Visit note: panel plant, packing hall

The customer packs finished panels at stations on both sides of a straight aisle. Two people lift them today, and corners get damaged. They want a six-axis industrial arm that rides on a 6 m floor track and has its own panel gripper. We expect to sell 40 a year.

**Work**
- Panels up to 14 kg, 320 to 370 mm wide and 700 to 850 mm long, taken from a stack. Sizes change during the shift, with no fitter at hand.
- The slip sheet under each panel must travel with it.
- Payload 50 kg including the gripper; reach 2,061 mm to the wrist.
- Stations spread over 4.2 m. Track speed 1.5 m/s, and 3 m from stop to stop within 3 s.
- Repeatability ±0.2 mm at the tool flange.

**Site**
- Floor lane 1.5 m wide, including everything that feeds the carriage, but not the arm's sweep.
- The hall crane lifts 3 t, and the unit should go in as one lift.
- Panel dust and offcuts fall everywhere.
- 400 V three-phase and air at 6 bar. The control cabinet and fence are separate orders.
- Other tools must fit: flange to ISO 9409-1-80-6-M8.
- A runaway at full track speed must be caught mechanically.
- Their own fitters must be able to change the tool's air and power lines without opening the arm.

**Us**
Works cost should stay under €130,000. We build special machines: we saw, weld, mill and assemble. Our saw takes flats, tubes and angles, but no rolled joists. The deburring drum takes pieces up to 300 mm long.

# The design

**What the aisle asks of the machine**

The arm, carriage and load come to about 920 kg (an estimate). Covering 3 m at 1.5 m/s with 3 m/s² takes 3/1.5 + 1.5/3 = 2.5 s and, as the drive's rotors act like another 310 kg, needs 1,230 × 3 = 3.7 kN of thrust.

The track is loaded hardest when the arm reaches sideways and the shoulder drive gives its peak of 8,250 N m. With rails 640 apart, the worst runner block then carries about 12 kN. If the carriage hits an end stop with 47 kN, the arm's height tips it, and one block sees about 20 kN.

**A bed that is stiff but can be lifted**

One slab under both rails would be simplest. Counting 400 mm of its width, at 35 mm it sags about 0.23 mm under 12 kN between feet 655 apart. At 60 mm it sags 0.05 mm, but brings the machine to about 3.9 t. Two H beams, 150 × 150, with the rail seats welded on, sag about 0.03 mm, shear included, and keep the total at 2.6 t. The saw takes no joists, so each beam is welded from 10 mm flanges and an 8 mm web.

Square tubes and seven diagonals tie the beams together. Seat plates 35 mm thick carry the rails and the rack, and are milled after welding. A 5 mm ridge on each seat gives the rails, and on the right the rack too, a straight edge to lie against. Twenty levelling screws and eighteen anchor brackets set the bed on the floor.

Slings round the bed would press on the rail covers and leave the chain stand behind. So four 15 mm lugs are welded into the beams, 2,950 mm apart, with their eyes 430 mm off the middle and clear of the covers. If only two of them bear 3 t, each takes 14.7 kN at 126 mm from the web, which bends it with 44 MPa. Six ties join the floor straps of chain stand and lower tray to the anchor brackets. Each holds about 22 kg, which bends strap and bracket with some 80 MPa.

**Driving almost five metres**

A ball screw fails on whirl. With a 40 mm lead it must turn at 2,250 rpm, while a 50 mm screw 5.5 m long whirls below 500 rpm even with both ends clamped. A linear motor would work, but it needs magnets along the whole bed, and the cost aim rules that out.

We take a roller pinion on a cam rack: 12 rollers × 40 mm = 480 mm a turn. At 1.5 m/s the motor turns at 2,800 rpm through a 15:1 planetary reducer. The 4.4 kW motor gives 28 N m at 1,500 rpm, so 28 × 15 / 0.0764 m, less losses, is 4.9 kN rated. A jack screw pushes the drive plate until the rollers bear on both flanks; six M16 screws then hold it. Offcuts between roller and tooth would force the two apart, so a brush before the pinion and one behind it reach 20 mm into the 23 mm deep gaps.

A runaway carries 1,035 J in the carriage and about 350 J in the rotors. The drive can add 12 kN × 0.05 m = 600 J. One 2,500 J absorber at each end takes all of it.

**Keeping weight out of the elbow**

Reach is 145 + 870 + √(210² + 1,025²) = 2,061 mm. Base, turret and lower arm are ductile iron, where stiffness counts and weight costs less torque. From the elbow outward the castings are aluminium.

At full stretch the shoulder holds, by estimated masses, 90 kg at 0.44 m, 90 kg at 0.87 m, 45 kg at 1.47 m and 50 kg at 2.3 m: about 2,930 N m against 3,300 rated. An iron elbow casing would add some 58 kg, or 495 N m, and overrun the drive. Three 5 kg wrist motors at the wrist would add another 150 N m, so they sit at the elbow, and two of them drive through concentric shafts.

**Seven drives against their loads**

| Axis | Need | Rated / peak |
|---|---|---|
| Track | 3.7 kN | 4.9 / 12 kN |
| S, turning | about 560 kg m² stretched | 1,960 / 4,900 N m |
| L, shoulder | 2,930 N m | 3,300 / 8,250 N m |
| U, elbow | about 960 N m | 1,350 / 3,350 N m |
| R and B | about 190 N m, 50 kg at 0.38 m | 265 and 245 N m |
| T | about 5 kg m² | 167 / 410 N m |

At its peak S reaches 180°/s in about 0.4 s. T's rated torque gives 33 rad/s². Each arm joint turns on the main bearings of its cycloidal reducer. The fork also has a ball bearing on the far side of the wrist.

**Holding a panel and its sheet**

Four 60 mm cups seal on about 55 mm. At 0.8 bar they hold 4 × 2,376 mm² × 0.08 N/mm² = 760 N. A 14 kg panel at 7 m/s² sideways, with friction of 0.5, asks 14 × (9.81 + 14) = 333 N. The controller must keep a loaded hand to that: S at 180°/s and full stretch would give 3.14² × 2.45 = 24 m/s².

Four corner clamps pinch the slip sheet, each with a 50 N spring, so it stays held if the air fails. The cups then lose the panel, so they need a check valve and a vacuum reserve, still to be sized. Hand-set clamps would need a fitter at each change of size. Four electric cylinders set them instead, with 160 mm of stroke along the gripper and 240 mm across.

**Two ways past a turning base**

The motors' harness rises through the hollow S reducer, where a plastic bush leaves a 50 mm bore. The tool's lines could go there too, but changing them would then mean opening the arm. They cross S in a twister chain with clip-in lids and go on outside the castings. A covered chain beside the bed feeds the carriage; its 21 links roll over a 250 mm radius.

**How the pieces are made**

Forty a year suits sand casting: patterns are affordable, metal moulds are not. The castings get draft and, on most milled faces, 3 mm of stock. Bed parts are sawn flats and tubes. Trays, covers, lugs and brackets are laser-cut, and folded or rolled where needed; the long ones miss the drum, so their edges are brushed flat before forming. Spur gears are hobbed and hardened. The gripper is laser-cut aluminium plate screwed together.

We buy motors, reducers, bevel gears, rails, rack, brushes, chains, absorbers, cylinders and cups.

**Building and servicing it**

The bed is levelled first, then rails and rack go on, the chain stand and lower tray are screwed to its brackets, and the carriage follows. Rack dowel holes are reamed through rack and seat together. The travel drive is fitted and meshed. Base, S reducer and turret are joined on a bench and lowered onto the carriage, where eight M20 screws hold them. Lower arm, elbow, and forearm with wrist follow, then the gripper, guard and covers.

For the lift the carriage stands in the middle of the bed, held by its brake, with the arm folded. The four slings hang upright from a frame, so that they clear covers and arm. The weight lies some 0.3 m above the lugs, so the hook must be at least 1 m above the frame.

The rail covers come off in 750 mm lengths. Grease points serve the gear rooms. Each arm joint has two seats for a mastering gauge.

**Check against the brief**

- Payload 50 kg: met by the static sums above; the gripper is about 27 kg, so 41 kg with the heaviest panel.
- Reach 2,061 mm: met.
- Stations over 4.2 m: met, 4.7 m of working travel; S turns 180° each way, so it serves both sides.
- 1.5 m/s, and 3 m in 3 s: met by calculation, 2.5 s; with only 4.4 kW at top speed, 2.6 kN still gives 2.7 s.
- Panel weight and width: met; the cups and open clamps suit 310 to 380 mm.
- Panel length: met; the open jaws leave 954 mm.
- Slip sheet: to be tested, as pick-up depends on how far it sticks out. The fingers are 16 mm wide; the buyer must be asked how much edge the sheets offer.
- Repeatability ±0.2 mm: to be tested. The S spur pair's 0.24 mm of play alone becomes 0.24/105/35 × 2,236 = 0.15 mm at the flange at full reach; the other joints' play has to be added up before release.
- Lane 1.5 m: met, 1.30 m from ring tray to chain stand.
- Crane limit of 3 t: to be checked by weighing; 2.6 t is estimated with lugs and ties, which leaves 0.4 t for the lifting tackle.
- One lift: met by calculation; the lugs bear 3 t, and the ties take chain stand and lower tray along.
- Runaway: met, about 1,990 J against 2,500 J.
- Dust and offcuts: to be tested. The rails have covers and scrapers, the chains are closed and two brushes clear the teeth for the pinion, but the rack lies open between the covers and must be kept swept.
- 400 V and 6 bar: to be checked. Air opens the clamps, with 201 mm² × 0.6 N/mm² = 120 N against 50 N springs. The cups' air use and the drives' voltage aren't shown, and have to be settled with the cabinet.
- Flange and supplies: missed for other tools. The flange has the right pattern, but another tool also needs a central opening that turns the rotary union, which stands 21 mm out of the flange. A spacer plate must house and turn the union, let its lines out sideways and repeat the flange beyond it. That puts the load further out: B's spare 55 N m allows 110 mm with 50 kg, spacer included, less what the fork's own weight takes. The plate's thickness, its screws on both sides and the lines' way out have to be worked out.
- Changing the tool's lines: missed for power. No casting is opened and the air hose plugs in, but the power cores are soldered to the slip ring at the wrist. The slip ring must come with a lead that ends in a plug outside the wrist. What holds the plug there, and how much free lead it needs as the wrist turns, have to be worked out.
- Works cost: not costed; parts and hours have to be priced against the €130,000. Rack drive, sand castings and bought drives serve it.

Weak spots that the orders for cabinet and fence must answer:
- The arm's urethane stops take some 300 J, 600 J at the shoulder. That covers teaching speeds; faster runs rely on the controller's safe limits, which the cabinet's order must demand: S stretched carries ½ × 560 × 3.14² = 2,760 J at 180°/s.
- The wrist axes are coupled, so the controller must turn several motors for one joint.
- The carriage's fittings overhang the bed by up to 125 mm at the ends of its way, and the arm reaches much further, so the fence must stand at least 500 mm outside the sweep of carriage, arm, gripper and panel, lest someone be crushed against it.

The model that follows has neither the spacer plate nor the slip ring's plug nor the cups' vacuum reserve yet, and all three hold up its release.

design.py (build123d, millimetres) builds the pieces and their assembly, and ends with product, the parts list, where each made piece names the folder of its shop programs. Part 1 of 7:

FILE: design.py
"""Six-axis panel-handling robot (50 kg class, reach 2061) on a 6 m floor track with roller-pinion drive."""

import math
from bisect import bisect
from functools import cache
from itertools import accumulate
from types import SimpleNamespace as Sizes

from build123d import *


def polar(r, angle):
    return (r * math.cos(math.radians(angle)), r * math.sin(math.radians(angle)))


def ring(d, count, start=0.0, centre=(0, 0)):
    """Spots on a bolt circle."""
    return [(centre[0] + u, centre[1] + v) for u, v in (polar(d / 2, start + 360 * k / count) for k in range(count))]


def grid(us, vs):
    return [(u, v) for u in us for v in vs]


def row(first, pitch, count):
    return [first + pitch * k for k in range(count)]


def both(size):
    return (-size, size)


SIDES = both(1)
CENTRE = [(0, 0)]
PITCH = {3: 0.5, 4: 0.7, 5: 0.8, 6: 1, 8: 1.25, 10: 1.5, 12: 1.75, 16: 2, 20: 2.5}
CLEAR = {3: 3.4, 4: 4.5, 5: 5.5, 6: 6.6, 8: 9, 10: 11, 12: 13.5, 16: 17.5, 20: 22}
HEAD = {3: 5.5, 4: 7, 5: 8.5, 6: 10, 8: 13, 10: 16, 12: 18, 16: 24, 20: 30}
SINK = {4: 7.5, 5: 9.5, 6: 11, 8: 14.5, 10: 18, 12: 20.5}
PLAY = 0.05  # a pilot in its seat, on the diameter
PRESS = 0.01  # a ground shaft (k5) in its bearing, a bearing in its seat (N7), on the diameter
CAP_PRESS, WHEEL_PRESS = 0.08, 0.04  # likewise the nose cap, and the keyed wheel that goes warm onto the T reducer's sleeve
SLIP = 0.01  # a motor's shaft or a reducer's sleeve (h6) in its gear
FLOAT = 0.02  # a floating bearing in its seat (G7), and the roller pinion on its pilot
SLOT = 1  # a dowel's slot is so much longer than wide
STOCK = 3  # machining stock on castings
LEAD = Sizes(angle=30, bearing=1, seal=2)  # the lead-ins of the seats
WASHERS = {8: Sizes(bore=8.4, d=16, t=1.6), 10: Sizes(bore=10.5, d=20, t=2)}  # ISO 7089
HEXAGONS = {12: Sizes(corners=20.8, head=7.5, nut=10.8), 16: Sizes(corners=27.7, head=10, nut=14.8)}  # ISO 4017 and ISO 4032

# ---- Axes: the track runs along y, and the arm faces its near end
# The carriage stands at the very end of its way, with the front absorber pushed home, and there the pinion still holds the rack. The working travel starts 80 further on, where all its rollers have teeth
TRAVEL, OVERRUN, STROKE = 4700, 30, 50  # the working travel; at each end the way on to the shock absorber, and its stroke
WORKING = (STROKE + OVERRUN, STROKE + OVERRUN + TRAVEL)
TRACK_RANGE = [0, sum(WORKING)]
S_Y, DECK_Z = 735, 350
SHOULDER_OUT, SHOULDER_UP, LOWER_ARM, ELBOW_UP, FOREARM, HAND = 145, 540, 870, 210, 1025, 175
L_Y, L_Z = S_Y - SHOULDER_OUT, DECK_Z + SHOULDER_UP
U_Z = L_Z + LOWER_ARM
R_Z = U_Z + ELBOW_UP
B_Y = L_Y - FOREARM
FLANGE_Z = R_Z - HAND

# ---- Bed
BED = 6000
BEAM = Sizes(x=300, size=150, flange=10, web=8, z=70)
BEAM_MID, BEAM_TOP, BEAM_EDGE = BEAM.z + BEAM.size / 2, BEAM.z + BEAM.size, BEAM.x + BEAM.size / 2
WEB_HEIGHT, BETWEEN_WEBS = BEAM.size - 2 * BEAM.flange, 2 * BEAM.x - BEAM.web
MEMBER = Sizes(h=125, end_w=125, brace_w=75, wall=5, r=10, angle=45)
BRACE_Y = row(575, 780, 7)
FOOT = Sizes(length=900, w=90, t=20, x=410, m=16, screw=100, pad=75, pad_t=20, dimple=3, pitch=655)
FOOT_Y = row((BED - 9 * FOOT.pitch) / 2, FOOT.pitch, 10)
ANCHOR_Y = row(FOOT_Y[0] + FOOT.pitch / 2, FOOT.pitch, 9)
ANCHOR = Sizes(w=60, t=6, r=30, toe=90, hole=14, hole_x=72, tie_x=47, rib=16, rib_toe=55, rib_y=22)
STIFFENER_W = 70
# Two of the four lugs can bear 3 t: 14.7 kN each bend them with 44 MPa. Their eyes lie outside the rail covers, for upright slings
LUG = Sizes(y=(1525, 4475), t=15, eye=(126, 37), r=28, hole=22)
# A ridge on each seat is the datum against which rail and rack are pushed
SEAT = Sizes(length=2000, w=148, rack_w=168, t=35, ridge=5, ridge_w=20, clamps=row(-750, 500, 4))
SEAT_Y, SEAT_TOP = row(SEAT.length / 2, SEAT.length, 3), BEAM_TOP + SEAT.t
POST = Sizes(t=14, w=32, z=224, h=76)
POST_Y = [POST.w / 2, *row(ANCHOR_Y[0], FOOT.pitch / 2, 17), BED - POST.w / 2]
SKIRT = Sizes(t=8, z=258, h=100)
COVER = Sizes(pitch=750, gap=2, t=2, r=2, w=116, top=380, drop=124, lip=14)
COVER_X = BEAM_EDGE + POST.t + SKIRT.t
COVER_Y = row(COVER.pitch / 2, COVER.pitch, 8)
COVER_SCREW_PITCH, COVER_SCREW_Z = 250, (270, 300)
# Profile rail of size 45: M12 at 105 pitch; slim blocks 86 x 70 with M12 on 60 x 60
RAIL = Sizes(x=320, w=45, h=38, sink=17, holes=row(-945, 105, 19))
RUNNER = Sizes(w=86, h=70, length=139, body=98, holes=grid(both(30), both(30)), y=(200, 1000))
# Cam rack of 40 pitch and its pinion of 12 rollers. Each length is set to the one before with a gauge and screwed down; its dowel holes are then reamed through rack and seat together
RACK = Sizes(length=1000, pitch=40, t=31.5, back=68, tip=13, play=0.03, hole_x=55, holes=row(-400, 160, 6), dowels=both(320), dowel=40)
RACK_Y = row(RACK.length / 2, RACK.length, 6)
PINION = Sizes(rollers=12, roller=20, d=190, disc=22, gap=42, core=110, top=314, holes=ring(80, 6), pilot=(50, 6))
PINION_R = PINION.rollers * RACK.pitch / (2 * math.pi)
DRIVE_X, DRIVE_Y = 106, 12
RACK_X = DRIVE_X + PINION_R
STOP = Sizes(x=-246, w=40, length=100, tall=95, low=60, nose=40, holes=(-15, -40), grip=26, dowel=-80)
# 920 kg and the drive's rotors carry 1380 J at 1.5 m/s, and its peak thrust adds 600 J over the stroke. One absorber takes it all with no help from switch or brake, at 47 kN, which a 16 mm dowel and two screws pass into the seat
BUFFER = Sizes(x=-241, z=291, d=56, body=150, flange=(68, 62), flange_t=12, m=6, holes=grid(both(27), both(24)), rod=18, piston=(36, 14), button=(30, 10), block=(68, 80), joules=2500)
# The dog passes 5 above a switch, trips it 5 beyond the working travel, and covers it to the end of the way
DOG = Sizes(y=200, w=60, length=180, t=25, holes=both(60))
SWITCH = Sizes(x=-150, w=30, length=46, face=20, h=40, holes=both(16), trip=5)
SWITCH.y = tuple(DOG.y + at + way * ((DOG.length + SWITCH.face) / 2 + SWITCH.trip) for at, way in zip(WORKING, SIDES))
SHELF = Sizes(length=150, y0=-25, y1=45, t=8, top=SEAT_TOP - 2, earth=(36, 30), ties=grid([117], (0, 30)))

# ---- Carriage and travel drive
# Its top is milled; the runner blocks sit in rebates, the right ones against its edge
CARRIAGE = Sizes(w=730, front=110, rear=1095, t=27, rebate=2, r=12, opening=260)
CARRIAGE_Z = DECK_Z - CARRIAGE.t
STOP_Y = (STOP.length, BED - STOP.length)
# Two dowels in the carriage run in a groove under the plate, and take the thrust. The jack screw pushes the plate along them until the rollers bear on both flanks; its nut and the six M16 screws then keep the setting
DRIVE_PLATE = Sizes(w=290, front=-122, rear=218, t=69, corner=70, bore=150, m=16, holes=grid(both(122), (150, 178)) + grid(both(40), [165]), guard_y=(-20, 90), guard_z=48, groove_y=200, groove=12, dowel=(12, 30))
JACK = Sizes(x=-168, y=180, w=25, length=70, h=35, z=18, holes=grid([0], both(22)), m=12, screw=55)
# One brush hangs under the drive plate before the pinion, the other under the carriage behind it
BRUSH = Sizes(x=137, y=(-97, 126), z=271, w=24, top=42, h=100, t=4, r=4, screws=(-33, -15), body=12, reach=32)
GEARHEAD = Sizes(d=224, flange=14, h=125, circle=196, count=12, output=120, ratio=15)
GUARD = Sizes(t=4, r=4, rear=137, top=433, low=27, rear_low=115)
TOW = Sizes(y=450, w=100, h=50, wall=6, r=9, x0=225, x1=477, bar_z=421, foot=(115, 116, 12), holes=grid((183, 207), both(38)))
TOW_PLATE = Sizes(x0=432, x1=728, y0=396, y1=680, t=6, r=6, lip=45, corner=18, window=(155, 120, 25), window_y=525, holes_y=(625, 660))

# ---- Straight chain with its stand and trays
CHAIN = Sizes(x=620, w=185, h=104, r=250, lid=15, low=9, moving=690, bend=3310, fixed=3230, ends=90, cheek=16, comb=26)
LINK = Sizes(angle=36, straight=16, bent=5, nose=98, pin=20, play=0.1)
LINK.pitch, LINK.count = 2 * CHAIN.r * math.sin(math.radians(LINK.angle / 2)), LINK.straight + LINK.bent
CHAIN_HEAD_Y = CHAIN.bend - LINK.straight * LINK.pitch
CHAIN_TOP = CHAIN.low + 2 * CHAIN.r + CHAIN.h
CHAIN_HOLES = both((CHAIN.w - CHAIN.cheek) / 2)
TRAY = Sizes(w=212, t=3, r=3, h=42, upper=(510, 3025), lower=(3112, 5517), anchor_y=(3155, 3190), pad=(200, 60))
RAMP = Sizes(w=196, length=90, angle=15)  # it lifts the returning links onto the upper tray
UPPER_TRAY_Z = CHAIN_TOP - CHAIN.h - TRAY.t - 1
STRAP = Sizes(length=300, w=50, t=6, hole=11, hole_x=130, y=[*ANCHOR_Y[1:4], *ANCHOR_Y[5:8]])
STAND_TIE = Sizes(t=8, w=50, tongue=26, x=(38, 66, 135), screw=14)  # from the beam's edge; it joins a floor strap to the bed's bracket
STAND = Sizes(w=160, tube=40, wall=2, r=4, angle=4, y=(853, 2660))

# ---- Twister chain round the base; angles count from +x toward +y. Its bend moves half as far as S: from 102 to 282 degrees.
TWISTER = Sizes(r0=380, r1=505, h=50, r=100, lid=5, cheek=16, low=500, bend=192, end=11, holes=(4, 8.5), comb=6)
TWIST = Sizes(lower=12, bent=5, upper=16, swing=38, nose=20, pin=10, play=0.1, pin_play=0.04, slack=1.5)
TWISTER.mid, TWISTER_TOP = (TWISTER.r0 + TWISTER.r1) / 2, TWISTER.low + 2 * TWISTER.r + TWISTER.h
TWIST.pitch, TWIST.count = 2 * TWISTER.r * math.sin(math.pi / 2 / TWIST.bent), TWIST.lower + TWIST.bent + TWIST.upper
TWIST.step = 2 * math.degrees(math.asin(TWIST.pitch / 2 / TWISTER.mid))
TWISTER.fixed, TWISTER.moving = (TWISTER.bend - links * TWIST.step for links in (TWIST.lower, TWIST.upper))
RING = Sizes(r0=362, r1=530, t=3, wall=57, corner=16, lower=(69, 305), upper=(30, 92), upper_r1=510, upper_wall=40, air=(475, 76), tool=(420, 73))
RING_RAMP = Sizes(length=80, angle=15)  # one at each end of the upper tray lifts links that hang up to 20 low
GLIDE = Sizes(t=5, gap=2, end=302)
RING_Z, RING_UPPER_Z = TWISTER.low - GLIDE.t, TWISTER_TOP - TWISTER.h - 2
RING_POST = Sizes(t=25, r0=365, r1=440, angles=(127, 232, 284), holes=(383, 422))
RING_ARM = Sizes(r0=232, r1=280, z=440, angle=180, holes=(244, 268))
RING_CRANK = Sizes(r0=314, r1=352, step=564, r2=400, under=655, tip=500, angles=(42, 62), holes=(324, 342))
TOW_ARM_T = 8

# ---- Bought drives. Motors: local z runs from the flange into the body. Reducers: from the case's seat toward the output.
BIG_MOTOR = Sizes(size=180, corner=232, flange=20, length=207, cap=(92, 25), pilot=(114.3, 3), circle=200, m=12, shaft=(35, 79), key=(10, 3), box=(66, 62, 30), plug="M23 8", way=-1)
ELBOW_MOTOR = Sizes(size=130, corner=168, flange=12, length=168, cap=(82, 45), pilot=(110, 5), circle=145, m=8, shaft=(22, 55), key=(6, 2.5), box=(56, 48, 26), plug="M17 7", way=-1)
WRIST_MOTOR = Sizes(size=100, corner=132, flange=10, length=138, cap=(56, 12), pilot=(95, 3), circle=115, m=6, shaft=(19, 50), key=(6, 2.5), box=(36, 48, 24), plug="M17 7", way=1)
TRACK_MOTOR = Sizes(size=190, corner=236, flange=16, length=180, cap=(95, 33), pilot=(150, 4), circle=206, m=12, shaft=(35, 79), key=(10, 3), box=(70, 62, 44), plug="M23 8", way=-1, round=184)
PLUGS, ENCODER_PLUG, SOCKET_DEPTH = {"M23 8": 28, "M17 7": 21, "M12 8": 15}, "M12 8", 12
S_REDUCER = Sizes(d=345, flange=25, circle=322, count=12, m=12, spigot=290, rear=45, front=47, out=55, out_d=260, out_circle=190, out_count=9, out_m=16, input=(104, 78), ratio=35, sunk=False)
L_REDUCER = Sizes(d=322, flange=27, circle=302, count=16, m=10, spigot=280, rear=35, front=72, out=87, out_d=250, out_circle=180, out_count=12, out_m=16, input=(56, 35), ratio=139, sunk=True)
U_REDUCER = Sizes(d=244, flange=25, circle=222, count=12, m=10, spigot=196, rear=22, front=55, out=70, out_d=170, out_circle=120, out_count=8, out_m=12, input=(38, 22), ratio=125, sunk=True)
R_REDUCER = Sizes(d=204, flange=20, circle=185, count=8, m=8, spigot=165, rear=33, front=34, out=42, out_d=148, out_circle=112, out_count=8, out_m=8, input=(56, 38), ratio=37, sunk=True)
B_REDUCER = Sizes(d=156, flange=18, circle=140, count=8, m=6, spigot=118, rear=8, front=36, out=43, out_d=104, out_circle=80, out_count=8, out_m=8, input=(24, 0), ratio=41, sunk=True)
T_REDUCER = Sizes(d=124, flange=11, circle=112, count=12, m=5, spigot=100, rear=4, front=37, out=42, out_d=88, out_circle=66, out_count=12, out_m=5, input=(34, 24), ratio=21, sunk=True)
BEARINGS = {"608": (8, 22, 7), "6001": (12, 28, 8), "6202": (15, 35, 11), "6203": (17, 40, 12), "6906": (30, 47, 9), "6809": (45, 58, 7), "NKIB5901": (12, 24, 17.5)}
CIRCLIPS = {35: Sizes(groove=37, width=1.6, t=1.5, band=3.4), 40: Sizes(groove=42.5, width=1.85, t=1.75, band=3.9), 47: Sizes(groove=49.5, width=1.85, t=1.75, band=4.4)}  # DIN 472
# Light single-turn spiral rings keep the S and R wheels on their sleeves
SPIRAL_RINGS = {50: Sizes(groove=48.4, width=1, t=0.8, band=4, edge=2.4), 95: Sizes(groove=92.6, width=1.2, t=1, band=4.8, edge=3.6)}


def spur(m, z, face, bore, key, hub=None, tight=0.0, screw=0):
    """Module, teeth, face width, bore, key (width, height over the bore), hub (diameter, length); how far the bore is under size, or the set screw in the hub."""
    return Sizes(m=m, z=z, face=face, bore=bore, key=key, hub=hub, tight=tight, screw=screw, screw_z=face + hub[1] - 8 if screw else None)


# Spur gears
S_WHEEL = spur(2, 105, 22, 95, (10, 3))
S_PINION = spur(2, 30, 26, 35, BIG_MOTOR.key, (50, 76), screw=6)
R_WHEEL = spur(2, 74, 14, 50, (6, 2.5))
B_WHEEL = spur(2, 74, 12, 30, (4, 1.5), (42, 7), tight=0.01)
T_WHEEL = spur(2, 74, 12, 12, (4, 1.5), (26, 2), tight=0.005)
SHORT_PINION = spur(2, 34, 12, 19, WRIST_MOTOR.key, (32, 18), screw=6)
LONG_PINION = spur(2, 34, 16, 19, WRIST_MOTOR.key, (32, 52), screw=6)
HAND_WHEEL = spur(1.5, 62, 10, 30, (4, 1.5))
HAND_PINION = spur(1.5, 38, 12, 17, (4, 1.5), (30, 4), tight=0.005)
# These three hubs keep 4 of wall over their keyways, so a loose ring lies between each and its bearing's inner ring
SPACERS, SPACER_T = {"B": (B_WHEEL.bore, 35), "T": (T_WHEEL.bore, 17), "Upright": (HAND_PINION.bore, 24)}, 1
BACKLASH = 0.12
DIMPLE = 2  # each motor pinion's set screw enters the shaft so far, and places it lengthwise
# Straight bevel pairs, 1:1: module and teeth; toe, heel and shoulder from the apex; outside, hub and bore. The mitres' roots bear 390 MPa at T's peak
MITRE = Sizes(m=2, z=15, toe=10, heel=15, back=24, d=31.5, hub=18, bore=12, flat=1, tight=0.005, shim=16)
BEVEL_PINION = Sizes(m=2, z=28, toe=20, heel=28, back=46, d=57, hub=36, bore=30, flat=1, tight=0, shim=35)
BEVEL_WHEEL = Sizes(m=2, z=28, toe=20, heel=28, back=42, d=57, hub=30, bore=16, flat=1.5, tight=0.01, shim=22)
SHIM = 0.5  # the pack behind each bevel gear, chosen at assembly to set its mounting distance


def centres(a, b):
    return a.m * (a.z + b.z) / 2


# ---- Base and turret, from the S axis on the carriage's top
BASE = Sizes(foot=450, foot_t=30, d=400, top_d=386, wall=16, web=172, seat=195, deck=200, top=218, way=96)
BASE_HOLES = grid(both(200), both(165)) + grid(both(165), both(200))
BASE_DOWELS, BASE_DOWEL = [(-205, -110), (205, -110)], 16  # the second stands in a slot of the foot
BASE_BOX = Sizes(w=230, rear=335, top=130, wall=18, front=205, holes=grid(both(104), (215, 324)))
BASE_BOSS = Sizes(x0=160, x1=226, y0=50, y1=135, top=240)
BASE_RIB = Sizes(r=210, y=(4, 30), top=204)
TURRET = Sizes(seat=BASE.seat + S_REDUCER.out, skirt=243, d=380, rim=305, top_d=330, top=345, boss=124, boss_top=362, pads=400, room=228, room_top=331, seal=(72, 95, 10), tube=66, tube_ramp=(68, 6), way=82)
S_MOTOR_ANGLE, S_MOTOR_Z = 26, 435
S_MOTOR_AT = polar(centres(S_WHEEL, S_PINION), S_MOTOR_ANGLE)
S_WHEEL_Z = TURRET.seat + S_REDUCER.rear + 8
PEDESTAL = Sizes(d=150, bore=84, flange=24, post=34)
SHOULDER = Sizes(d=320, x0=-63, x1=-11, motor_x=28, boss=244, room=226, motor_turn=25, clamp_hole=6.8, plugs=220)
APRON = Sizes(outline=[(-61, 280), (135, 280), (135, 352), (100, 455), (-11, 552), (-61, 552)], profile=[(376, 280), (552, 352), (606, 459), (606, 552)], wall=18, rear=-110,
              web=[(-290, 470), (-250, 352), (-150, 300), (-52, 300), (-52, 400), (-20, 450)])
TURRET_FOOT = (205, 232, -5, 125, 413, 432)  # it stands on this lug while the shoulder is milled; the lug is then cut off
TURRET_LUG = Sizes(x0=165, y0=88, y1=138, low=272, top=336)
HORN = Sizes(x=(-88, -42), y=(-34, 4), low=165, top=212)  # on top of the shoulder
FRONT_PAD = Sizes(x0=-60, x1=10, y0=-345, y1=-270, z0=365, holes=[(-43, -330), (-7, -330)])
REAR_PAD = Sizes(x0=-60, x1=10, y0=100, y1=150, holes=[(-45, 132), (-7, 132)])
TURRET_BRACKET = Sizes(x0=-268, x1=-68, y0=94, y1=130, t=5, r=5, w=24, knee=25, tongue=80, angle=55, holes=grid((-80, -102), [112]))
S_BUSH = Sizes(d=69, bore=50, flange=10, length=20)  # it keeps the harness off the rim of the S reducer's tube
# The mast holds the arm's harness upright over the S axis, so that 610 of it share the twist: 295 degrees a metre, where its encoder cables bear 330
MAST = Sizes(x=(-58, -22), y=22, t=6, low=572, knee=636, top=745, head=(-10, 20), holes=grid([-40], (590, 618)), tie=(5, 705))

# ---- Hard stops and mastering. S, L and U meet urethane dampers 2 degrees beyond each end of their ranges. A damper bears its drive's peak torque at under 10 MPa, and takes some 300 J (600 on L):
# a run at the speeds of teaching. The controller's safe limits brake faster runs inside the range. After a harder crash the damper, and the rocker that it bends, are replaced; lugs and horn bear six times the peak torque
S_RANGE, L_RANGE, U_RANGE, BEYOND = [-180, 180], [-90, 135], [-206, 80], 2
DAMPER, L_DAMPER = Sizes(d=63, h=32, cap=0, m=12, stud=16), Sizes(d=90, h=32, cap=8, m=12, stud=16)
# A lug under the turret tips a rocker on the base against one of two dampers, so S keeps its full turn. 4900 N m put 21 kN on the lug and 26 kN on the damper, and bend the rocker with 45 MPa
S_STOP = Sizes(angle=90, top=300, root=194, w=70, flare=10)
ROCKER = Sizes(r=206, t=70, faced=0.5, w=40, pivot=76, tail=28, arm=190, tilt=16, damper=144, pin=25, m=20, thread=27, boss=(64, 160))
ROCKER_LUG = Sizes(outline=[(120, 80), (276, 80), (276, 124), (105, 165)], low=162)
# The web on the lower arm's front or back meets the steel cap of a damper on the turret: 8250 N m put 62 kN on it
L_STOP = Sizes(x=-140, height=165, seat=96, corbel=(-180, -40, 271, 330), block=(-24, 92, 300, 380))
# A horn under the gear case meets the dampers on both sides of a lug on the lower arm: 3350 N m put 21 kN on them, and bend the horn with 16 MPa
U_STOP = Sizes(angle=250, x=-104, w=50, root=115, r=(126, 190), back=-185)
HOME = Sizes(d=6, depth=7)  # a reamed seat on each side of each joint takes the mastering gauge; the two line up at 0

# ---- Connector box and cable holds
LID_T = 4
SOCKET = Sizes(w=43, h=28, ear=10, flange_t=4, insert_w=33, tail=14, gland=25)
LEVER = Sizes(t=1.2, pin=4, inset=10, socket_z=-8, hood_z=7)  # two lock each hood down by its pins
SOCKETS = {"Power": Sizes(at=(20, 243), length=120, insert=110, hood=60, entry=38, holes=grid(both(65), both(16))), "Signal": Sizes(at=(-45, 291), length=73, insert=63, hood=52, entry=26, holes=grid(both(41.5), both(16)))}  # housings of size 24B and 10B
BULKHEAD = Sizes(m=14, pitch=1, elbow=22, tail=16)
BOARD = Sizes(w=50, length=76, t=1.6, at=(-55, 265), holes=grid(both(20), both(33)), pegs=[(0, 23.25), (-12, -23.25)], spacer=8)
BOX_FLOOR = 14
LOCK_WASHER = Sizes(d=11, hole=6.4, t=0.7)  # DIN 6798 A
BASE_EARTH, LUG_T = (72, 238), 1  # each earth screw stands on a ring lug
TIE = Sizes(w=20, back=10, front=28, h=12, seat=4, slot=18)
BASE_TIE, TURRET_TIE, DRIVER_TIE, TOW_TIE, DECK_TIES, DRIVE_TIE = (0, 228), (0, 240), (110, 290), (9, 95), [(255, -45), (215, 250)], (-100, 130)
GLAND = Sizes(m=25, pitch=1.5, bore=14, length=24, corners=33.5, nut=28)

# ---- Lower arm, from the L axis. Rows: height, x from and to, half depth, fullness
ARM_ROWS = [(40, -212, -103, 138, 4.5), (130, -220, -98, 128, 4.5), (205, -228, -94, 119, 4.5), (305, -236, -97, 113, 4.5),
            (455, -270, -156, 106, 4.5), (560, -272, -160, 104, 4.5), (690, -270, -160, 102, 4.5), (790, -224, -138, 102, 4.5), (900, -166, -110, 100, 4.5)]
ARM_WALL, ARM_HOLLOW = 12, (185, 725)
ARM_WEB = Sizes(x=(-158, -118), foot=(166, 30), top=(102, 325), r=8)  # it blends the hub's rim into the arm's front and back
L_HUB = Sizes(d=340, x1=-93, x0=-236, step=-160, crown=(44, 40, 12), end=296, web=28, recess=288, outer=236)
U_HUB = Sizes(d=244, x1=-93, x0=-174, step=-126, crown=(22, 12, 6), end=206, web=22, recess=204, outer=150)
ELBOW_X = -65
ARM_PORTS, ARM_PORT = (315, 600), 80
ARM_LUG = (-110, -67, -88, -36, 215, 262)
ARM_TIES = [(-232, 185), (-271, 668)]  # pads for the harness on the outer face; the upper one lies in a flat on which the casting rests

# ---- Elbow casing, from the U axis; the wrist motors' spots are from the R axis
ELBOW = Sizes(d=250, x1=-30, boss=172, motor_x=-8, room=120, plugs=152, neck=[(-122, 20), (-142, 70), (-205, 125), (-205, 170), (-112, 176), (35, 118), (-108, 60)])
# Behind the shroud the neck runs out on top of the hub, and a rib braces it sideways against the gear case
NECK_RIB = Sizes(outline=[(-38, -128), (-38, 20), (6, -80, 40), (36, -108), (36, -128)], z=(92, 122))
SHROUD = Sizes(outline=[(-142, 130), (-136, -36), (-98, -80), (-40, -102), (-40, -86), (-88, -66), (-120, -30), (-122, 130)], x1=72, boss=Sizes(d=44, y=(-148, -130), at=(-14, 24)))
GEARCASE = Sizes(d=245, front=-228, step=-172, rear=-100, wall=20, core=206, lobe=104, room=157, pocket=82, web=(-170, -156))
WRIST_MOTOR_ANGLES = {name: teeth * 360 / R_WHEEL.z for name, teeth in (("R", 25), ("B", 8), ("T", -8))}
WRIST_MOTOR_AT = {name: polar(centres(R_WHEEL, SHORT_PINION), a) for name, a in WRIST_MOTOR_ANGLES.items()}
GEAR_Y = {"R": -182, "B": -147, "T": -129}
LOBE_RIB = Sizes(d=18, y=(-166, -104), z=-55)  # on the side of the T motor's seat
MOUNT = Sizes(x=60, w=32, y0=-222, y1=-188, top=184, plate=152, plate_y=(-120, -104))
ELBOW_LUG = (-62, -30, -18, 26, -168, -110)
CASING_TIE = Sizes(angle=215, r=124, y=-214)
CASING_BRACKET = Sizes(x=-14, w=30, t=6, r=6, top=196, low=143, end=50, holes=(170, 186))
LUG_HOLE = Sizes(d=9, at=(4, -148))

# ---- Forearm, from the U axis's plane on the R axis
FOREARM_REAR = GEARCASE.front - R_REDUCER.out
WRIST_REAR = 150
FOREARM_FRONT = WRIST_REAR - FOREARM
FOREARM_SKIN = [(170, -296), (166, -302), (166, -330), (158, -336), (158, -402), (114, -408), (104, -840), (110, -848)]
R_SEAL, T_SEAL, LAND = (35, 62, 10), (16, 22, 3), 0.1  # they keep the grease out of the forearm and the B tube, on lands that are hardened, and ground so much under size
FOREARM_CORE = [(56, -305), (94, -325), (94, -385), (82, -400), (84, -825), (62, -845)]  # the collar is as thick as the ribs that it feeds
FOREARM_RIB = Sizes(w=34, r0=78, y0=-400, r1=52, y1=-610)
FOREARM_PADS, FOREARM_PAD = (-602, -823), Sizes(w=56, length=36, top=62, foot=(88, 62, 26), holes=both(17))
FOREARM_FLATS = [Sizes(x=81, y=(-402, -366), h=40), Sizes(x=60, y=(-606, -552), h=28)]  # on the collar's side, and at the end of the side rib
WRIST_HOLES, WRIST_DOWELS, WRIST_PILOT = grid(both(18), both(43)), grid([0], both(45)), (70, 5)
DOWEL = Sizes(d=8, length=28, sunk=14)  # two at each end of the wrist carry its torque

# ---- Wrist, from the crossing of its three axes
WRIST = Sizes(hub=84, x0=-37, x1=45, seat=-52, d=160, neck=34, flange=110, flange_t=15, nose=-40, nose_d=72, flute=78, room=62, cap=64, way=52, stub=55, back_stock=2, vent=(-20, 0))
CROSS_BEARING_X = 31
FORK = Sizes(x0=48, x1=103, w=104, top=46, roof=-96, boss=(44, -94), seat=-118, face=-114, step=-63, room=-100, d=124, bulge=80, bulge_top=-82, pocket=64, shoulder=35, bearings=(-34, -84), pad=110, ear=(16, 50, -84), chamfer=(20, 10))
UPRIGHT_X = centres(HAND_WHEEL, HAND_PINION)
HAND_GEAR_Z = -107
RECESS = 2  # pilot on a small reducer's output
CHEEK = Sizes(x=WRIST.seat - B_REDUCER.out + RECESS, t=20, d=180, tail=-122, gland=-88, thread=26, holes=grid((*both(23), *both(44)), [-107]), dowels=grid(both(34), [-92]))  # four M10 at 38 kN hold 760 N m by friction alone
SIDE_COVER = Sizes(t=8, w=84, top=38, low=-76, r=16, holes=grid(both(32), (26, -64)), spigot=10, plugs=grid([0], both(20)))
# The floor plate shuts the whole T gear room and centres the T reducer, whose screws clamp it to the fork
FLOOR_PLATE = Sizes(t=FORK.face - FORK.seat, x1=FORK.x1 - STOCK, holes=grid([92], both(40)), dowels=grid([62], both(42)), dowel=(5, 12))
T_PORTS = Sizes(x=77, angle=105)  # grease goes in at the pinion, and out beyond the wheel
# Tool flange to ISO 9409-1-80-6-M8
TOOL = Sizes(d=100, t=15, circle=80, pilot=(50, 6), dowel=8, ramp=(23.5, 2))
TOOL_HOLES, TOOL_DOWEL = ring(TOOL.circle, 6, 30), [(TOOL.circle / 2, 0)]
UNION = Sizes(d=22, head=38, head_h=22, ear=3, holes=grid([0], both(17.5)), tip=-196, flats=19, ring=(19, 1.5), ring_z=-164.5, ports=both(5.5))

# ---- Gripper, from the tool flange's face. Its cups lift a panel of up to 16 kg and 310 to 380 wide from a stack that fits between the open jaws: at 0.8 bar they hold 760 N,
# twice what the panel asks at the 7 m/s2 to which the controller keeps a loaded hand. Its four clamps, which electric cylinders set to size
SIDE = Sizes(x=(-215, 55), t=10, half=390, top_half=305, low=-57, knee=-4, top=44, hole=68, left=(-255, -153, 153, 255), right=(-153, 153, 255), spares=grid((-215, 0), [26]) + grid(row(340, 18, 3), [-14]))
WEB = Sizes(t=12, y=(-315, -70, 70, 315), top=15, windows=((-162, -74), (-51, 36)), arch=-12, r=10, side_z=(8, -44), foot_x=(-175, -62), adapter_x=(-62, 45))
ADAPTER = Sizes(x0=-80, t=15, play=0.8, spigot=(TOOL.pilot[0] - FLOAT, 5))  # its spigot centres it in the ISO 9409 flange
DECK = Sizes(t=8, x0=-220, x1=70, half=345, tongue=(-415, 490), ear=150, window=(-160, 48, 58))
DECK_LOW = SIDE.low - DECK.t
CUPS = grid(both(125), both(252))
ROD_D = 16
HOLDER = Sizes(d=26, length=46, flange=(58, 30, 6), holes=both(21), set_m=5, set_z=-30, flat=(1, 20))  # a corner rod has a flat under the screw
CUP = Sizes(d=60, stem=139, top=22, buffer=28, buffer_h=60, h=34, port_z=-7)
RODLESS = Sizes(length=410, w=44, h=36, cap=12, slider=130, slider_t=16, nut=25, holes=both(70), face_holes=both(40), side_holes=(-45, -10, 10, 45))
# Each slider's way in and out from where it stands is; the motor's box reaches along the barrel and in depth, and the socket is on it
LONG_CYLINDER = Sizes(x=36, y=325, inward=160, outward=0, motor=(56, -205, -147, -52, 0), socket=((0, -205, -18), (0, -1, 0)))
CROSS_CYLINDER = Sizes(x=-80, y=470, inward=150, outward=90, motor=(54, 142, 205, -36, 40), socket=((0, 142, 22), (0, -1, 0)))
JAW_Z = DECK_LOW - RODLESS.h - RODLESS.slider_t
ROD = Sizes(x=(-237, 133), y=573, length=204)
CLAMP = Sizes(x=(-185, 133), y=541, w=28, arm=6, holes=both(8), tall_y=46, low=34, piston=16, stroke=10, ram=(18, 8))
FINGER = Sizes(length=70, w=16, t=3, holes=grid(both(5), [0]), jaw_holes=grid([0], both(12.5)))
GUIDE = Sizes(x=-192, y=285, w=48, length=44, axis=19, rod=230, holes=both(17), support=15, support_y=490)
SENSOR_ARM = Sizes(x=-22, w=22, t=3, r=9, y=(510, 554), length=96, angle=68, holes=(519, 534), sensor_at=(68, 88), lens=(82, 7))
HOSE_TIES = Sizes(x={"jaw": -92, "side": -10}, y=285)
VALVES = Sizes(x=-75, y=165, w=130, length=70, h=40, holes=both(57))


# ======== Features. Across an axis, spots are (y, z) for X, (x, z) for Y and (x, y) for Z.
FOOTED = (Align.CENTER, Align.CENTER, Align.MIN)
ADD, CUT, KEEP = Mode.ADD, Mode.SUBTRACT, Mode.INTERSECT


def point(axis, level, u=0.0, v=0.0):
    return Vector({"X": (level, u, v), "Y": (u, level, v), "Z": (u, v, level)}[axis])


def facing(axis, level, u=0.0, v=0.0, way=1, turn=0.0):
    """The place whose z points along the axis (or against it), and whose x is turned from u toward v."""
    return Plane(point(axis, level, u, v), x_dir=point(axis, 0, *polar(1, turn)), z_dir=point(axis, way)).location


def places(axis, level, spots, way=1, frame=Location()):
    return [frame * facing(axis, level, u, v, way) for u, v in spots]


def block(x0, x1, y0, y1, z0, z1, mode=ADD):
    with Locations(((x0 + x1) / 2, (y0 + y1) / 2, (z0 + z1) / 2)):
        Box(abs(x1 - x0), abs(y1 - y0), abs(z1 - z0), mode=mode)


def barrel(axis, d, a, b, at=CENTRE, mode=ADD):
    with Locations(*places(axis, min(a, b), at)):
        Cylinder(d / 2, abs(b - a), align=FOOTED, mode=mode)


def bore(axis, d, a, b, at=CENTRE):
    barrel(axis, d, a, b, at, CUT)


def tapped(axis, m, mouth, depth, at):
    """Blind threads from the mouth over a signed depth; the core hole runs two pitches on."""
    bore(axis, m, mouth, mouth + depth, at)
    bore(axis, round(m - PITCH[m], 1), mouth, mouth + depth + math.copysign(2 * PITCH[m], depth), at)


def plug_holes(axis, mouth, far, at):
    """Grease ways, tapped M8 at the mouth for a flush plug."""
    bore(axis, 8, mouth, mouth + math.copysign(12, far - mouth), at)
    bore(axis, 6.8, mouth, far, at)


def sunk(axis, m, mouth, far, at, depth=None):
    """Counterbored holes for cap screws, from the mouth through to the far face."""
    bore(axis, CLEAR[m], mouth, far, at)
    bore(axis, SINK[m], mouth, mouth + math.copysign(depth or m + 1, far - mouth), at)


def lead_in(axis, d, mouth, length, at=(0, 0), outside=False):
    """The lead-in of a seat, or of a spigot, from its mouth over a signed length."""
    before, flare = mouth - length / 2, (-3 if outside else 3) * abs(length) * math.tan(math.radians(LEAD.angle))
    turned(axis, [(d + flare, before), (d, mouth + length), ((d + 2) * outside, mouth + length), ((d + 2) * outside, before)], at, CUT)


def home_seats(*seats):
    """Seats for the mastering gauge, each a mouth and the way out of it."""
    with Locations(*[Plane(Vector(mouth) - Vector(way) * HOME.depth, z_dir=way) for mouth, way in seats]):
        Cylinder(HOME.d / 2, HOME.depth + 1, align=FOOTED, mode=CUT)


def dowel_slot(axis, d, a, b, at, turn=0.0):
    """It fits its dowel from side to side, and points at the dowel or pilot that places the piece."""
    with BuildSketch() as slot:
        with Locations(at):
            SlotOverall(d + SLOT, d, rotation=turn)
    prism(axis, slot.sketch, a, b, CUT)


def stud_holes(damper, seats):
    with Locations(*seats):
        Hole(damper.m / 2, damper.stud + 2)
        Hole(round(damper.m - PITCH[damper.m], 1) / 2, damper.stud + 2 + 2 * PITCH[damper.m])


def shape(corners, r=0.0):
    """A polygon; a corner (u, v, r) has a radius of its own."""
    with BuildSketch() as sketch:
        area = sum(a[0] * b[1] - b[0] * a[1] for a, b in zip(corners, [*corners[1:], corners[0]]))
        Polygon(*[c[:2] for c in (corners if area > 0 else corners[::-1])], align=None)
        for c in corners:
            if radius := c[2] if len(c) > 2 else r:
                fillet(sketch.vertices().sort_by_distance((c[0], c[1], 0))[0], radius)
    return sketch.sketch


def oblong(u0, u1, v0, v1, r=0.0):
    return shape([(u0, v0), (u1, v0), (u1, v1), (u0, v1)], r)


def sector(r0, r1, a0, a1):
    with BuildSketch() as sketch:
        with BuildLine():
            outer = CenterArc((0, 0), r1, a0, a1 - a0)
            inner = CenterArc((0, 0), r0, a0, a1 - a0)
            Line(outer @ 0, inner @ 0)
            Line(outer @ 1, inner @ 1)
        make_face()
    return sketch.sketch


def prism(axis, outline, a, b, mode=ADD, taper=0.0):
    """Extrudes an outline from level a to level b."""
    plane = {"X": Plane.YZ.offset(a), "Y": Plane.XZ.offset(-a), "Z": Plane.XY.offset(a)}[axis]
    extrude(outline.moved(plane.location), amount=abs(b - a), dir=point(axis, b - a), taper=taper, mode=mode)


def turned(axis, profile, at=(0, 0), mode=ADD):
    """Revolves a closed profile of (diameter, level) or (diameter, level, corner radius)."""
    plane = Plane(point(axis, 0, *at), x_dir=point(axis, 0, 1, 0), z_dir=point(axis, 0, 1, 0).cross(point(axis, 1)))
    revolve(shape([(c[0] / 2, *c[1:]) for c in profile]).moved(plane.location), Axis(plane.origin, point(axis, 1)), mode=mode)


def stepped(steps, bore_d=0.0, edge=0.5):
    """The profile of a shaft from steps (diameter, from, to), with lead-in chamfers at its ends."""
    corners = [(d, z) for d, a, b in steps for z in (a, b)]
    (d0, z0), (d1, z1) = corners[0], corners[-1]
    return [(bore_d, z0), (d0 - 2 * edge, z0), (d0, z0 + edge), *corners[1:-1], (d1, z1 - edge), (d1 - 2 * edge, z1), (bore_d, z1)]


def folded(path, t, r):
    """The section of a sheet along a path on its outside; the metal lies left of the path, and the path turns left."""
    ways = [(Vector(*b) - Vector(*a)).normalized() for a, b in zip(path, path[1:])]
    lefts = [Vector(-w.Y, w.X) for w in ways]
    inner = [Vector(*p) + (a + b) * (t / (1 + a.dot(b))) for p, a, b in zip(path, [lefts[0], *lefts], [*lefts, lefts[-1]])]
    bends = [0, *[1] * (len(path) - 2), 0]
    return shape([(*p, b * (r + t)) for p, b in zip(path, bends)] + [(p.X, p.Y, b * r) for p, b in zip(inner[::-1], bends)])


def hollow(w, h, wall, r):
    with BuildSketch() as sketch:
        RectangleRounded(w, h, r)
        RectangleRounded(w - 2 * wall, h - 2 * wall, r - wall, mode=CUT)
    return sketch.sketch


def plate(axis, outline, a, b, holes=()):
    """A flat piece with through holes, given as (diameter, spots)."""
    with BuildPart() as part:
        prism(axis, outline, a, b)
        for d, spots in holes:
            bore(axis, d, a, b, spots)
    return part.part


def arm_section(z, x0, x1, half, n, draft=1.5):
    """The lower arm's outline at height z: a superellipse whose halves lean in from the parting at y = 0."""
    x, w, lean, edges = (x0 + x1) / 2, (x1 - x0) / 2, math.tan(math.radians(draft)) * half, []
    for high in both(half):
        turns = [k * math.pi / 400 for k in range(401)]
        rise = [abs(math.sin(t)) ** (2 / n) if 0 < k < 400 else 0 for k, t in enumerate(turns)]
        fine = [Vector(x + (w - lean * r) * math.copysign(abs(math.cos(t)) ** (2 / n), math.cos(t)), high * r, z) for t, r in zip(turns, rise)]
        run = [0, *accumulate((b - a).length for a, b in zip(fine, fine[1:]))]
        spots = [(bisect(run, s := run[-1] * k / 12) - 1, s) for k in range(1, 12)]
        points = [fine[0], *(fine[i] + (fine[i + 1] - fine[i]) * ((s - run[i]) / (run[i + 1] - run[i])) for i, s in spots), fine[-1]]
        ways = [Vector(-lean, way * high, 0).normalized() * (run[-1] / 12) for way in (1, -1)]
        edges.append(Edge.make_spline(points, ways, parameters=list(range(13)), scale=False))
    return Wire(edges)


def arm_row(z):
    """The row at any height, on curves that pass through the given rows and never overshoot them."""
    rates = [[(v - u) / (b[0] - a[0]) for u, v in zip(a, b)] for a, b in zip(ARM_ROWS, ARM_ROWS[1:])]
    slopes = [rates[0], *([2 * p * q / (p + q) if p * q > 0 else 0 for p, q in zip(a, b)] for a, b in zip(rates, rates[1:])), rates[-1]]
    k = min(bisect([r[0] for r in ARM_ROWS], z), len(ARM_ROWS) - 1) - 1
    h = ARM_ROWS[k + 1][0] - ARM_ROWS[k][0]
    t = (z - ARM_ROWS[k][0]) / h
    return [(1 + 2 * t) * (1 - t) ** 2 * a + t * (1 - t) ** 2 * h * p + t * t * (3 - 2 * t) * b + t * t * (t - 1) * h * q for a, b, p, q in zip(ARM_ROWS[k], ARM_ROWS[k + 1], slopes[k], slopes[k + 1])]


def arm_loft(z0, z1, wall=0.0, count=20):
    rows = [arm_row(z0 + (z1 - z0) * k / (count - 1)) for k in range(count)]
    return Solid.make_loft([arm_section(z, x0 + wall, x1 - wall, half - wall, n) for z, x0, x1, half, n in rows])


def gear_outline(g):
    """Involute teeth of 20 degrees with rounded roots; a tooth is centred on +x."""
    r, angle = g.m * g.z / 2, math.radians(20)
    base, root, tip = r * math.cos(angle), r - 1.25 * g.m, r + g.m
    involute = lambda radius: math.tan(a := math.acos(min(1, base / radius))) - a
    half = lambda radius: math.degrees((math.pi * g.m - 2 * BACKLASH) / (4 * r) + involute(r) - involute(radius))
    start, edges = max(base, root + 0.38 * g.m), []
    for middle in row(0, 360 / g.z, g.z):
        for side, at in ((-1, middle), (1, middle)):
            edges.append(Edge.make_three_point_arc(*(polar(q, at + side * half(q)) for q in (start, (start + tip) / 2, tip))))
        edges.append(Edge.make_line(polar(tip, middle - half(tip)), polar(tip, middle + half(tip))))
        edges.append(Edge.make_three_point_arc(polar(start, middle + half(start)), polar(root, middle + 180 / g.z), polar(start, middle + 360 / g.z - half(start))))
    return Sketch([Face(Wire(edges))])


def key_on(d, key, a, b):
    """The key of a bought shaft, on its +x side."""
    block(0, d / 2 + key[1], -key[0] / 2, key[0] / 2, a, b)


def keyway_in(d, key, a, b):
    block(0, d / 2 + key[1] + 0.3, -key[0] / 2, key[0] / 2, a, b, CUT)


def key_seat(d, key, middle, length):
    """A closed keyseat on the +x side of a shaft along z; the key is square."""
    with BuildSketch() as slot:
        with Locations((0, middle)):
            SlotOverall(length, key[0], rotation=90)
    prism("X", slot.sketch, d / 2 - min(key[0] - key[1], 2.5), d, CUT)


def flat_on(bevel, a, b):
    """The flat that drives a bevel gear, on the +x side of a shaft along z."""
    block(bevel.bore / 2 - bevel.flat, bevel.bore, -bevel.bore, bevel.bore, a, b, CUT)


# ======== Standard parts
@cache
def make_cap_screw(m, length):
    """ISO 4762."""
    with BuildPart() as part:
        turned("Z", [(0, -length), (m - 1.2, -length), (m, 0.6 - length), (m, 0), (HEAD[m], 0), (HEAD[m], 0.9 * m), (HEAD[m] - 0.2 * m, m), (0, m)])
        prism("Z", shape(ring({3: 2.5, 4: 3, 5: 4, 6: 5, 8: 6, 10: 8, 12: 10, 16: 14, 20: 17}[m] / math.cos(math.pi / 6), 6)), 0.45 * m, m, CUT)
    return part.part


@cache
def make_set_screw(m, length):
    """ISO 4026."""
    with BuildPart() as part:
        turned("Z", stepped([(m, -length, 0)]))
        prism("Z", shape(ring(m / 2 / math.cos(math.pi / 6), 6)), -m / 2, 0, CUT)
    return part.part


@cache
def make_hex_screw(m, length):
    """ISO 4017, threaded to the head."""
    with BuildPart() as part:
        prism("Z", shape(ring(HEXAGONS[m].corners, 6)), 0, HEXAGONS[m].head)
        turned("Z", stepped([(m, -length, 1)], edge=0.6))
    return part.part


@cache
def make_lock_nut(m):
    """ISO 4032."""
    return plate("Z", shape(ring(HEXAGONS[m].corners, 6)), 0, HEXAGONS[m].nut, [(m, CENTRE)])


@cache
def make_dowel(d, length):
    """ISO 2338."""
    with BuildPart() as part:
        turned("Z", stepped([(d, 0, length)]))
    return part.part


def make_shoulder_screw():
    """ISO 7379 25 x 70 with M20 thread; z = 0 is its shoulder."""
    r, length = ROCKER, ROCKER.t + 0.25
    with BuildPart() as part:
        turned("Z", stepped([(r.m, -r.thread, 0), (r.pin - PLAY, 0, length), (36, length, length + 16)]))
        prism("Z", shape(ring(13.9, 6)), length + 7, length + 16, CUT)
    return part.part


@cache
def make_shim(bore_d, d, t=SHIM):
    return plate("Z", disc(d), -t, 0, [(bore_d + 0.1, CENTRE)])


@cache
def make_washer(m):
    w = WASHERS[m]
    return plate("Z", disc(w.d), 0, w.t, [(w.bore, CENTRE)])


def make_damper(d):
    with BuildPart() as part:
        turned("Z", [(0, -d.stud), (d.m, -d.stud), (d.m, 0), (d.d, 0), (d.d, d.h, 2), (0, d.h)])
    return part.part


@cache
def make_key(key, length):
    """DIN 6885 form A, lying along z with its top toward +x from x = 0."""
    with BuildSketch() as slot:
        SlotOverall(length, key[0], rotation=90)
    return plate("X", slot.sketch, -min(key[0] - key[1], 2.5), key[1])


def make_lock_washer():
    return plate("Z", disc(LOCK_WASHER.d), 0, LOCK_WASHER.t, [(LOCK_WASHER.hole, CENTRE)])


@cache
def make_bearing_ring(name, inner):
    d, outside, width = BEARINGS[name]
    split = d + 0.32 * (outside - d)
    with BuildPart() as part:
        barrel("Z", split if inner else outside, 0, width)
        bore("Z", d if inner else split + 0.5, 0, width)
    return part.part


@cache
def make_circlip(size):
    """DIN 472, as it sits in its groove."""
    c = CIRCLIPS[size]
    return plate("Z", sector(c.groove / 2 - c.band, c.groove / 2, 20, 340), 0, c.t)


def make_spiral_ring(size):
    """As it sits in its groove; its gap lies opposite the key."""
    c = SPIRAL_RINGS[size]
    return plate("Z", sector(c.groove / 2, c.groove / 2 + c.band, *both(170)), 0, c.t)


@cache
def make_o_ring(d, cord):
    with BuildPart() as part:
        Torus((d + cord) / 2, cord / 2)
    return part.part


@cache
def make_lip_seal(d, outside, width):
    with BuildPart() as part:
        turned("Z", [(outside, 0), (outside, width), (d + 4, width), (d, width / 2), (d + 3, width / 4), (d + 7, width - 2), (outside - 5, width - 2), (outside - 5, 0)])
    return part.part


def make_rod_seal():
    """A thin sealing ring for a needle bearing's section."""
    d, outside, width = T_SEAL
    with BuildPart() as part:
        turned("Z", [(outside, 0), (outside, width), (d + 2, width), (d - LAND, 0.5), (d + 1, 0), (d + 3, width - 1), (outside - 1.6, width - 1), (outside - 1.6, 0)])
    return part.part


@cache
def make_grease_nipple():
    """DIN 71412 A, M8."""
    with BuildPart() as part:
        prism("Z", shape(ring(11.5, 6)), 0, 4)
        turned("Z", [(0, -6), (8, -6), (8, 4), (4.5, 6), (4.5, 8), (6.5, 10), (4, 13), (0, 13)])
    return part.part


# ======== Bed. The H beams are welded from flats, as the saw takes no rolled H section
def make_beam_flange():
    return plate("Z", oblong(*both(BEAM.size / 2), *both(BED / 2)), 0, BEAM.flange)


def make_beam_web():
    return plate("Z", oblong(*both(BEAM.web / 2), *both(BED / 2)), *both(WEB_HEIGHT / 2))


def make_stiffener():
    return plate("Z", oblong(*both(STIFFENER_W / 2), *both(BEAM.web / 2)), *both(WEB_HEIGHT / 2))


def make_lifting_lug():
    """It stands on the web, between the flanges; x = 0 is the web's face."""
    (x, z), r, half = LUG.eye, LUG.r, WEB_HEIGHT / 2
    outline = shape([(0, -half), (STIFFENER_W, -half), (x + r, z - r), (x + r, half, r), (0, half)])
    return plate("Y", outline, *both(LUG.t / 2), [(LUG.hole, [LUG.eye])])


def make_end_member():
    return plate("X", hollow(MEMBER.end_w, MEMBER.h, MEMBER.wall, MEMBER.r), *both(BETWEEN_WEBS / 2))


BRACE_LENGTH = BETWEEN_WEBS / math.cos(math.radians(MEMBER.angle))


def make_brace():
    lean = MEMBER.brace_w * math.tan(math.radians(MEMBER.angle))
    with BuildPart() as part:
        prism("X", hollow(MEMBER.brace_w, MEMBER.h, MEMBER.wall, MEMBER.r), *both(BRACE_LENGTH))
        prism("Z", shape([(end * BRACE_LENGTH / 2 + side * lean, side * MEMBER.brace_w) for end, side in ((-1, -1), (1, -1), (1, 1), (-1, 1))]), *both(MEMBER.h), KEEP)
    return part.part


def make_foot_bar():
    return plate("Z", oblong(*both(FOOT.length / 2), *both(FOOT.w / 2)), 0, FOOT.t, [(FOOT.m, grid(both(FOOT.x), [0]))])

def make_level_pad():
    with BuildPart() as part:
        Box(FOOT.pad, FOOT.pad, FOOT.pad_t, align=FOOTED)
        bore("Z", FOOT.m + 1, FOOT.pad_t - FOOT.dimple, FOOT.pad_t)
    return part.part


ANCHOR_PATH = [(0, BEAM_TOP), (0, 0), (ANCHOR.toe, 0)]


def make_anchor_strap():
    with BuildPart() as part:
        prism("Y", folded(ANCHOR_PATH, ANCHOR.t, ANCHOR.r), *both(ANCHOR.w / 2))
        bore("Z", ANCHOR.hole, 0, ANCHOR.t, [(ANCHOR.hole_x, 0)])
        bore("Z", 6, 0, ANCHOR.t, [(ANCHOR.tie_x, 0)])
    return part.part


def make_anchor_rib():
    t, front = ANCHOR.t, ANCHOR.t + ANCHOR.rib
    corners = [(t, BEAM_TOP - 5), (t, t, ANCHOR.r), (ANCHOR.rib_toe + t, t), (ANCHOR.rib_toe + t, front - 4), (front, front, ANCHOR.r), (front, BEAM_TOP - 5)]
    return plate("Y", shape(corners), *both(t / 2))


SEAT_RAIL_HOLES = {side: grid([side * (RAIL.x - BEAM.x)], RAIL.holes) for side in SIDES}
SEAT_RACK_HOLES = grid([RACK_X + RACK.hole_x - BEAM.x], [half + y for half in both(RACK.length / 2) for y in RACK.holes])
SEAT_RACK_DOWELS = grid([RACK_X + RACK.hole_x - BEAM.x], [half + y for half in both(RACK.length / 2) for y in RACK.dowels])
SEAT_STOP_HOLES, SEAT_STOP_DOWELS = (grid([STOP.x + BEAM.x], [STOP_Y[0] + y - SEAT_Y[0] for y in ys] + [STOP_Y[1] - y - SEAT_Y[-1] for y in ys]) for ys in (STOP.holes, [STOP.dowel]))
RAIL_EDGE = BEAM.x - RAIL.x + RAIL.w / 2
SEAT_RIDGES = {-1: (RAIL_EDGE, RAIL_EDGE + SEAT.ridge_w), 1: (RACK_X + RACK.back - BEAM.x, -RAIL_EDGE)}
SEAT_EDGES = {-1: (-BEAM.size / 2, SEAT.w - BEAM.size / 2), 1: (BEAM.size / 2 - SEAT.rack_w, BEAM.size / 2)}
SEAT_CLAMP_HOLES = grid([round(sum(SEAT_RIDGES[1]) / 2)], SEAT.clamps)  # it is too wide for the vises, and is screwed down by these


def make_seat(side):
    """The seat of one rail length; the right one also takes the rack, the left one the stop blocks."""
    with BuildPart() as part:
        block(*SEAT_EDGES[side], *both(SEAT.length / 2), 0, SEAT.t)
        block(*SEAT_RIDGES[side], *both(SEAT.length / 2), SEAT.t, SEAT.t + SEAT.ridge)
        tapped("Z", 12, SEAT.t, -23, SEAT_RAIL_HOLES[side])
        if side > 0:
            tapped("Z", 10, SEAT.t, -22, SEAT_RACK_HOLES)
            bore("Z", DOWEL.d, SEAT.t, SEAT.t - DOWEL.sunk - 2, SEAT_RACK_DOWELS)
            bore("Z", CLEAR[8], 0, SEAT.t + SEAT.ridge, SEAT_CLAMP_HOLES)
        else:
            tapped("Z", 12, SEAT.t, -23, SEAT_STOP_HOLES)
            bore("Z", BASE_DOWEL, SEAT.t, SEAT.t - 22, SEAT_STOP_DOWELS)
    return part.part


def make_left_seat():
    return make_seat(-1)


def make_right_seat():
    return make_seat(1)


def make_cover_post():
    return plate("Z", oblong(0, POST.t, *both(POST.w / 2)), 0, POST.h)


SKIRT_HOLES = grid(row((COVER_SCREW_PITCH - SEAT.length) / 2, COVER_SCREW_PITCH, 8), [z - SKIRT.z for z in COVER_SCREW_Z])


def make_skirt_plate():
    return plate("X", oblong(*both(SEAT.length / 2), 0, SKIRT.h), 0, SKIRT.t, [(5, SKIRT_HOLES)])


COVER_PATH = [(COVER.t, -COVER.drop), (COVER.t, 0), (COVER.t - COVER.w, 0), (COVER.t - COVER.w, -COVER.lip)]
COVER_HOLES = grid(row(-COVER_SCREW_PITCH, COVER_SCREW_PITCH, 3), [z - COVER.top for z in COVER_SCREW_Z])


def make_rail_cover():
    with BuildPart() as part:
        prism("Y", folded(COVER_PATH, COVER.t, COVER.r), *both((COVER.pitch - COVER.gap) / 2))
        bore("X", CLEAR[5], 0, COVER.t, COVER_HOLES)
    return part.part


def rail_section(gap=0.0):
    w, h = RAIL.w / 2 + gap, RAIL.h + gap
    right = [(w, 0), (w, 12), (w - 6, 18), (w - 6, 23), (w, 29), (w, h - 4), (w - 4, h)]
    return shape(right + [(-u, v) for u, v in right[::-1]])


def make_rail():
    with BuildPart() as part:
        prism("Y", rail_section(), *both(SEAT.length / 2))
        sunk("Z", 12, RAIL.h, 0, grid([0], RAIL.holes), RAIL.sink)
    return part.part


def make_runner_block():
    """Steel body, end caps with scrapers, and a grease nipple at each end."""
    with BuildPart() as part:
        prism("Y", oblong(*both(RUNNER.w / 2), 10, RUNNER.h), *both(RUNNER.body / 2))
        prism("Y", oblong(*both(RUNNER.w / 2 - 1), 11, RUNNER.h - 6, 4), *both(RUNNER.length / 2))
        barrel("Y", 9, *both(RUNNER.length / 2 + 12), [(0, RUNNER.h - 16)])
        prism("Y", rail_section(0.04), *both(RUNNER.length), CUT)
        bore("Z", 12, RUNNER.h - 19, RUNNER.h, RUNNER.holes)
    return part.part


def rack_flank():
    """Three points of a flank, from the root's seat to the tip: the cycloid of a roller's centre, offset by the roller."""
    reach = PINION.roller / 2 + RACK.play
    spot = lambda t: (-PINION_R * (1 - math.cos(t)) + reach * math.sin(t / 2), PINION_R * (t - math.sin(t)) + reach * math.cos(t / 2))
    last = next(t / 1000 for t in range(300, 900) if spot(t / 1000)[0] <= -RACK.tip)
    return [(0, reach), spot(0.7 * last), spot(last)], reach


def make_rack():
    """The pitch line is x = 0, the teeth point to -x, and each end is the middle of a tooth."""
    (seat, middle, tip), reach = rack_flank()
    with BuildSketch() as gap:
        with BuildLine():
            for side in SIDES:
                ThreePointArc(*[(u, side * v) for u, v in (seat, middle, tip)])
            ThreePointArc((0, -reach), (reach, 0), (0, reach))
            Line(tip, (tip[0], -tip[1]))
        make_face()
    with BuildSketch() as outline:
        add(oblong(tip[0], RACK.back, *both(RACK.length / 2)))
        with GridLocations(0, RACK.pitch, 1, RACK.length // RACK.pitch):
            add(gap.sketch, mode=CUT)
    with BuildPart() as part:
        prism("Z", outline.sketch, 0, RACK.t)
        sunk("Z", 10, RACK.t, 0, grid([RACK.hole_x], RACK.holes), 11.5)
        bore("Z", DOWEL.d, 0, RACK.t, grid([RACK.hole_x], RACK.dowels))
    return part.part


def stop_outline():
    nose = STOP.nose - STOP.length
    return shape([(0, 0), (0, STOP.low), (nose, STOP.low, 7), (nose, STOP.tall), (-STOP.length, STOP.tall), (-STOP.length, 0)])
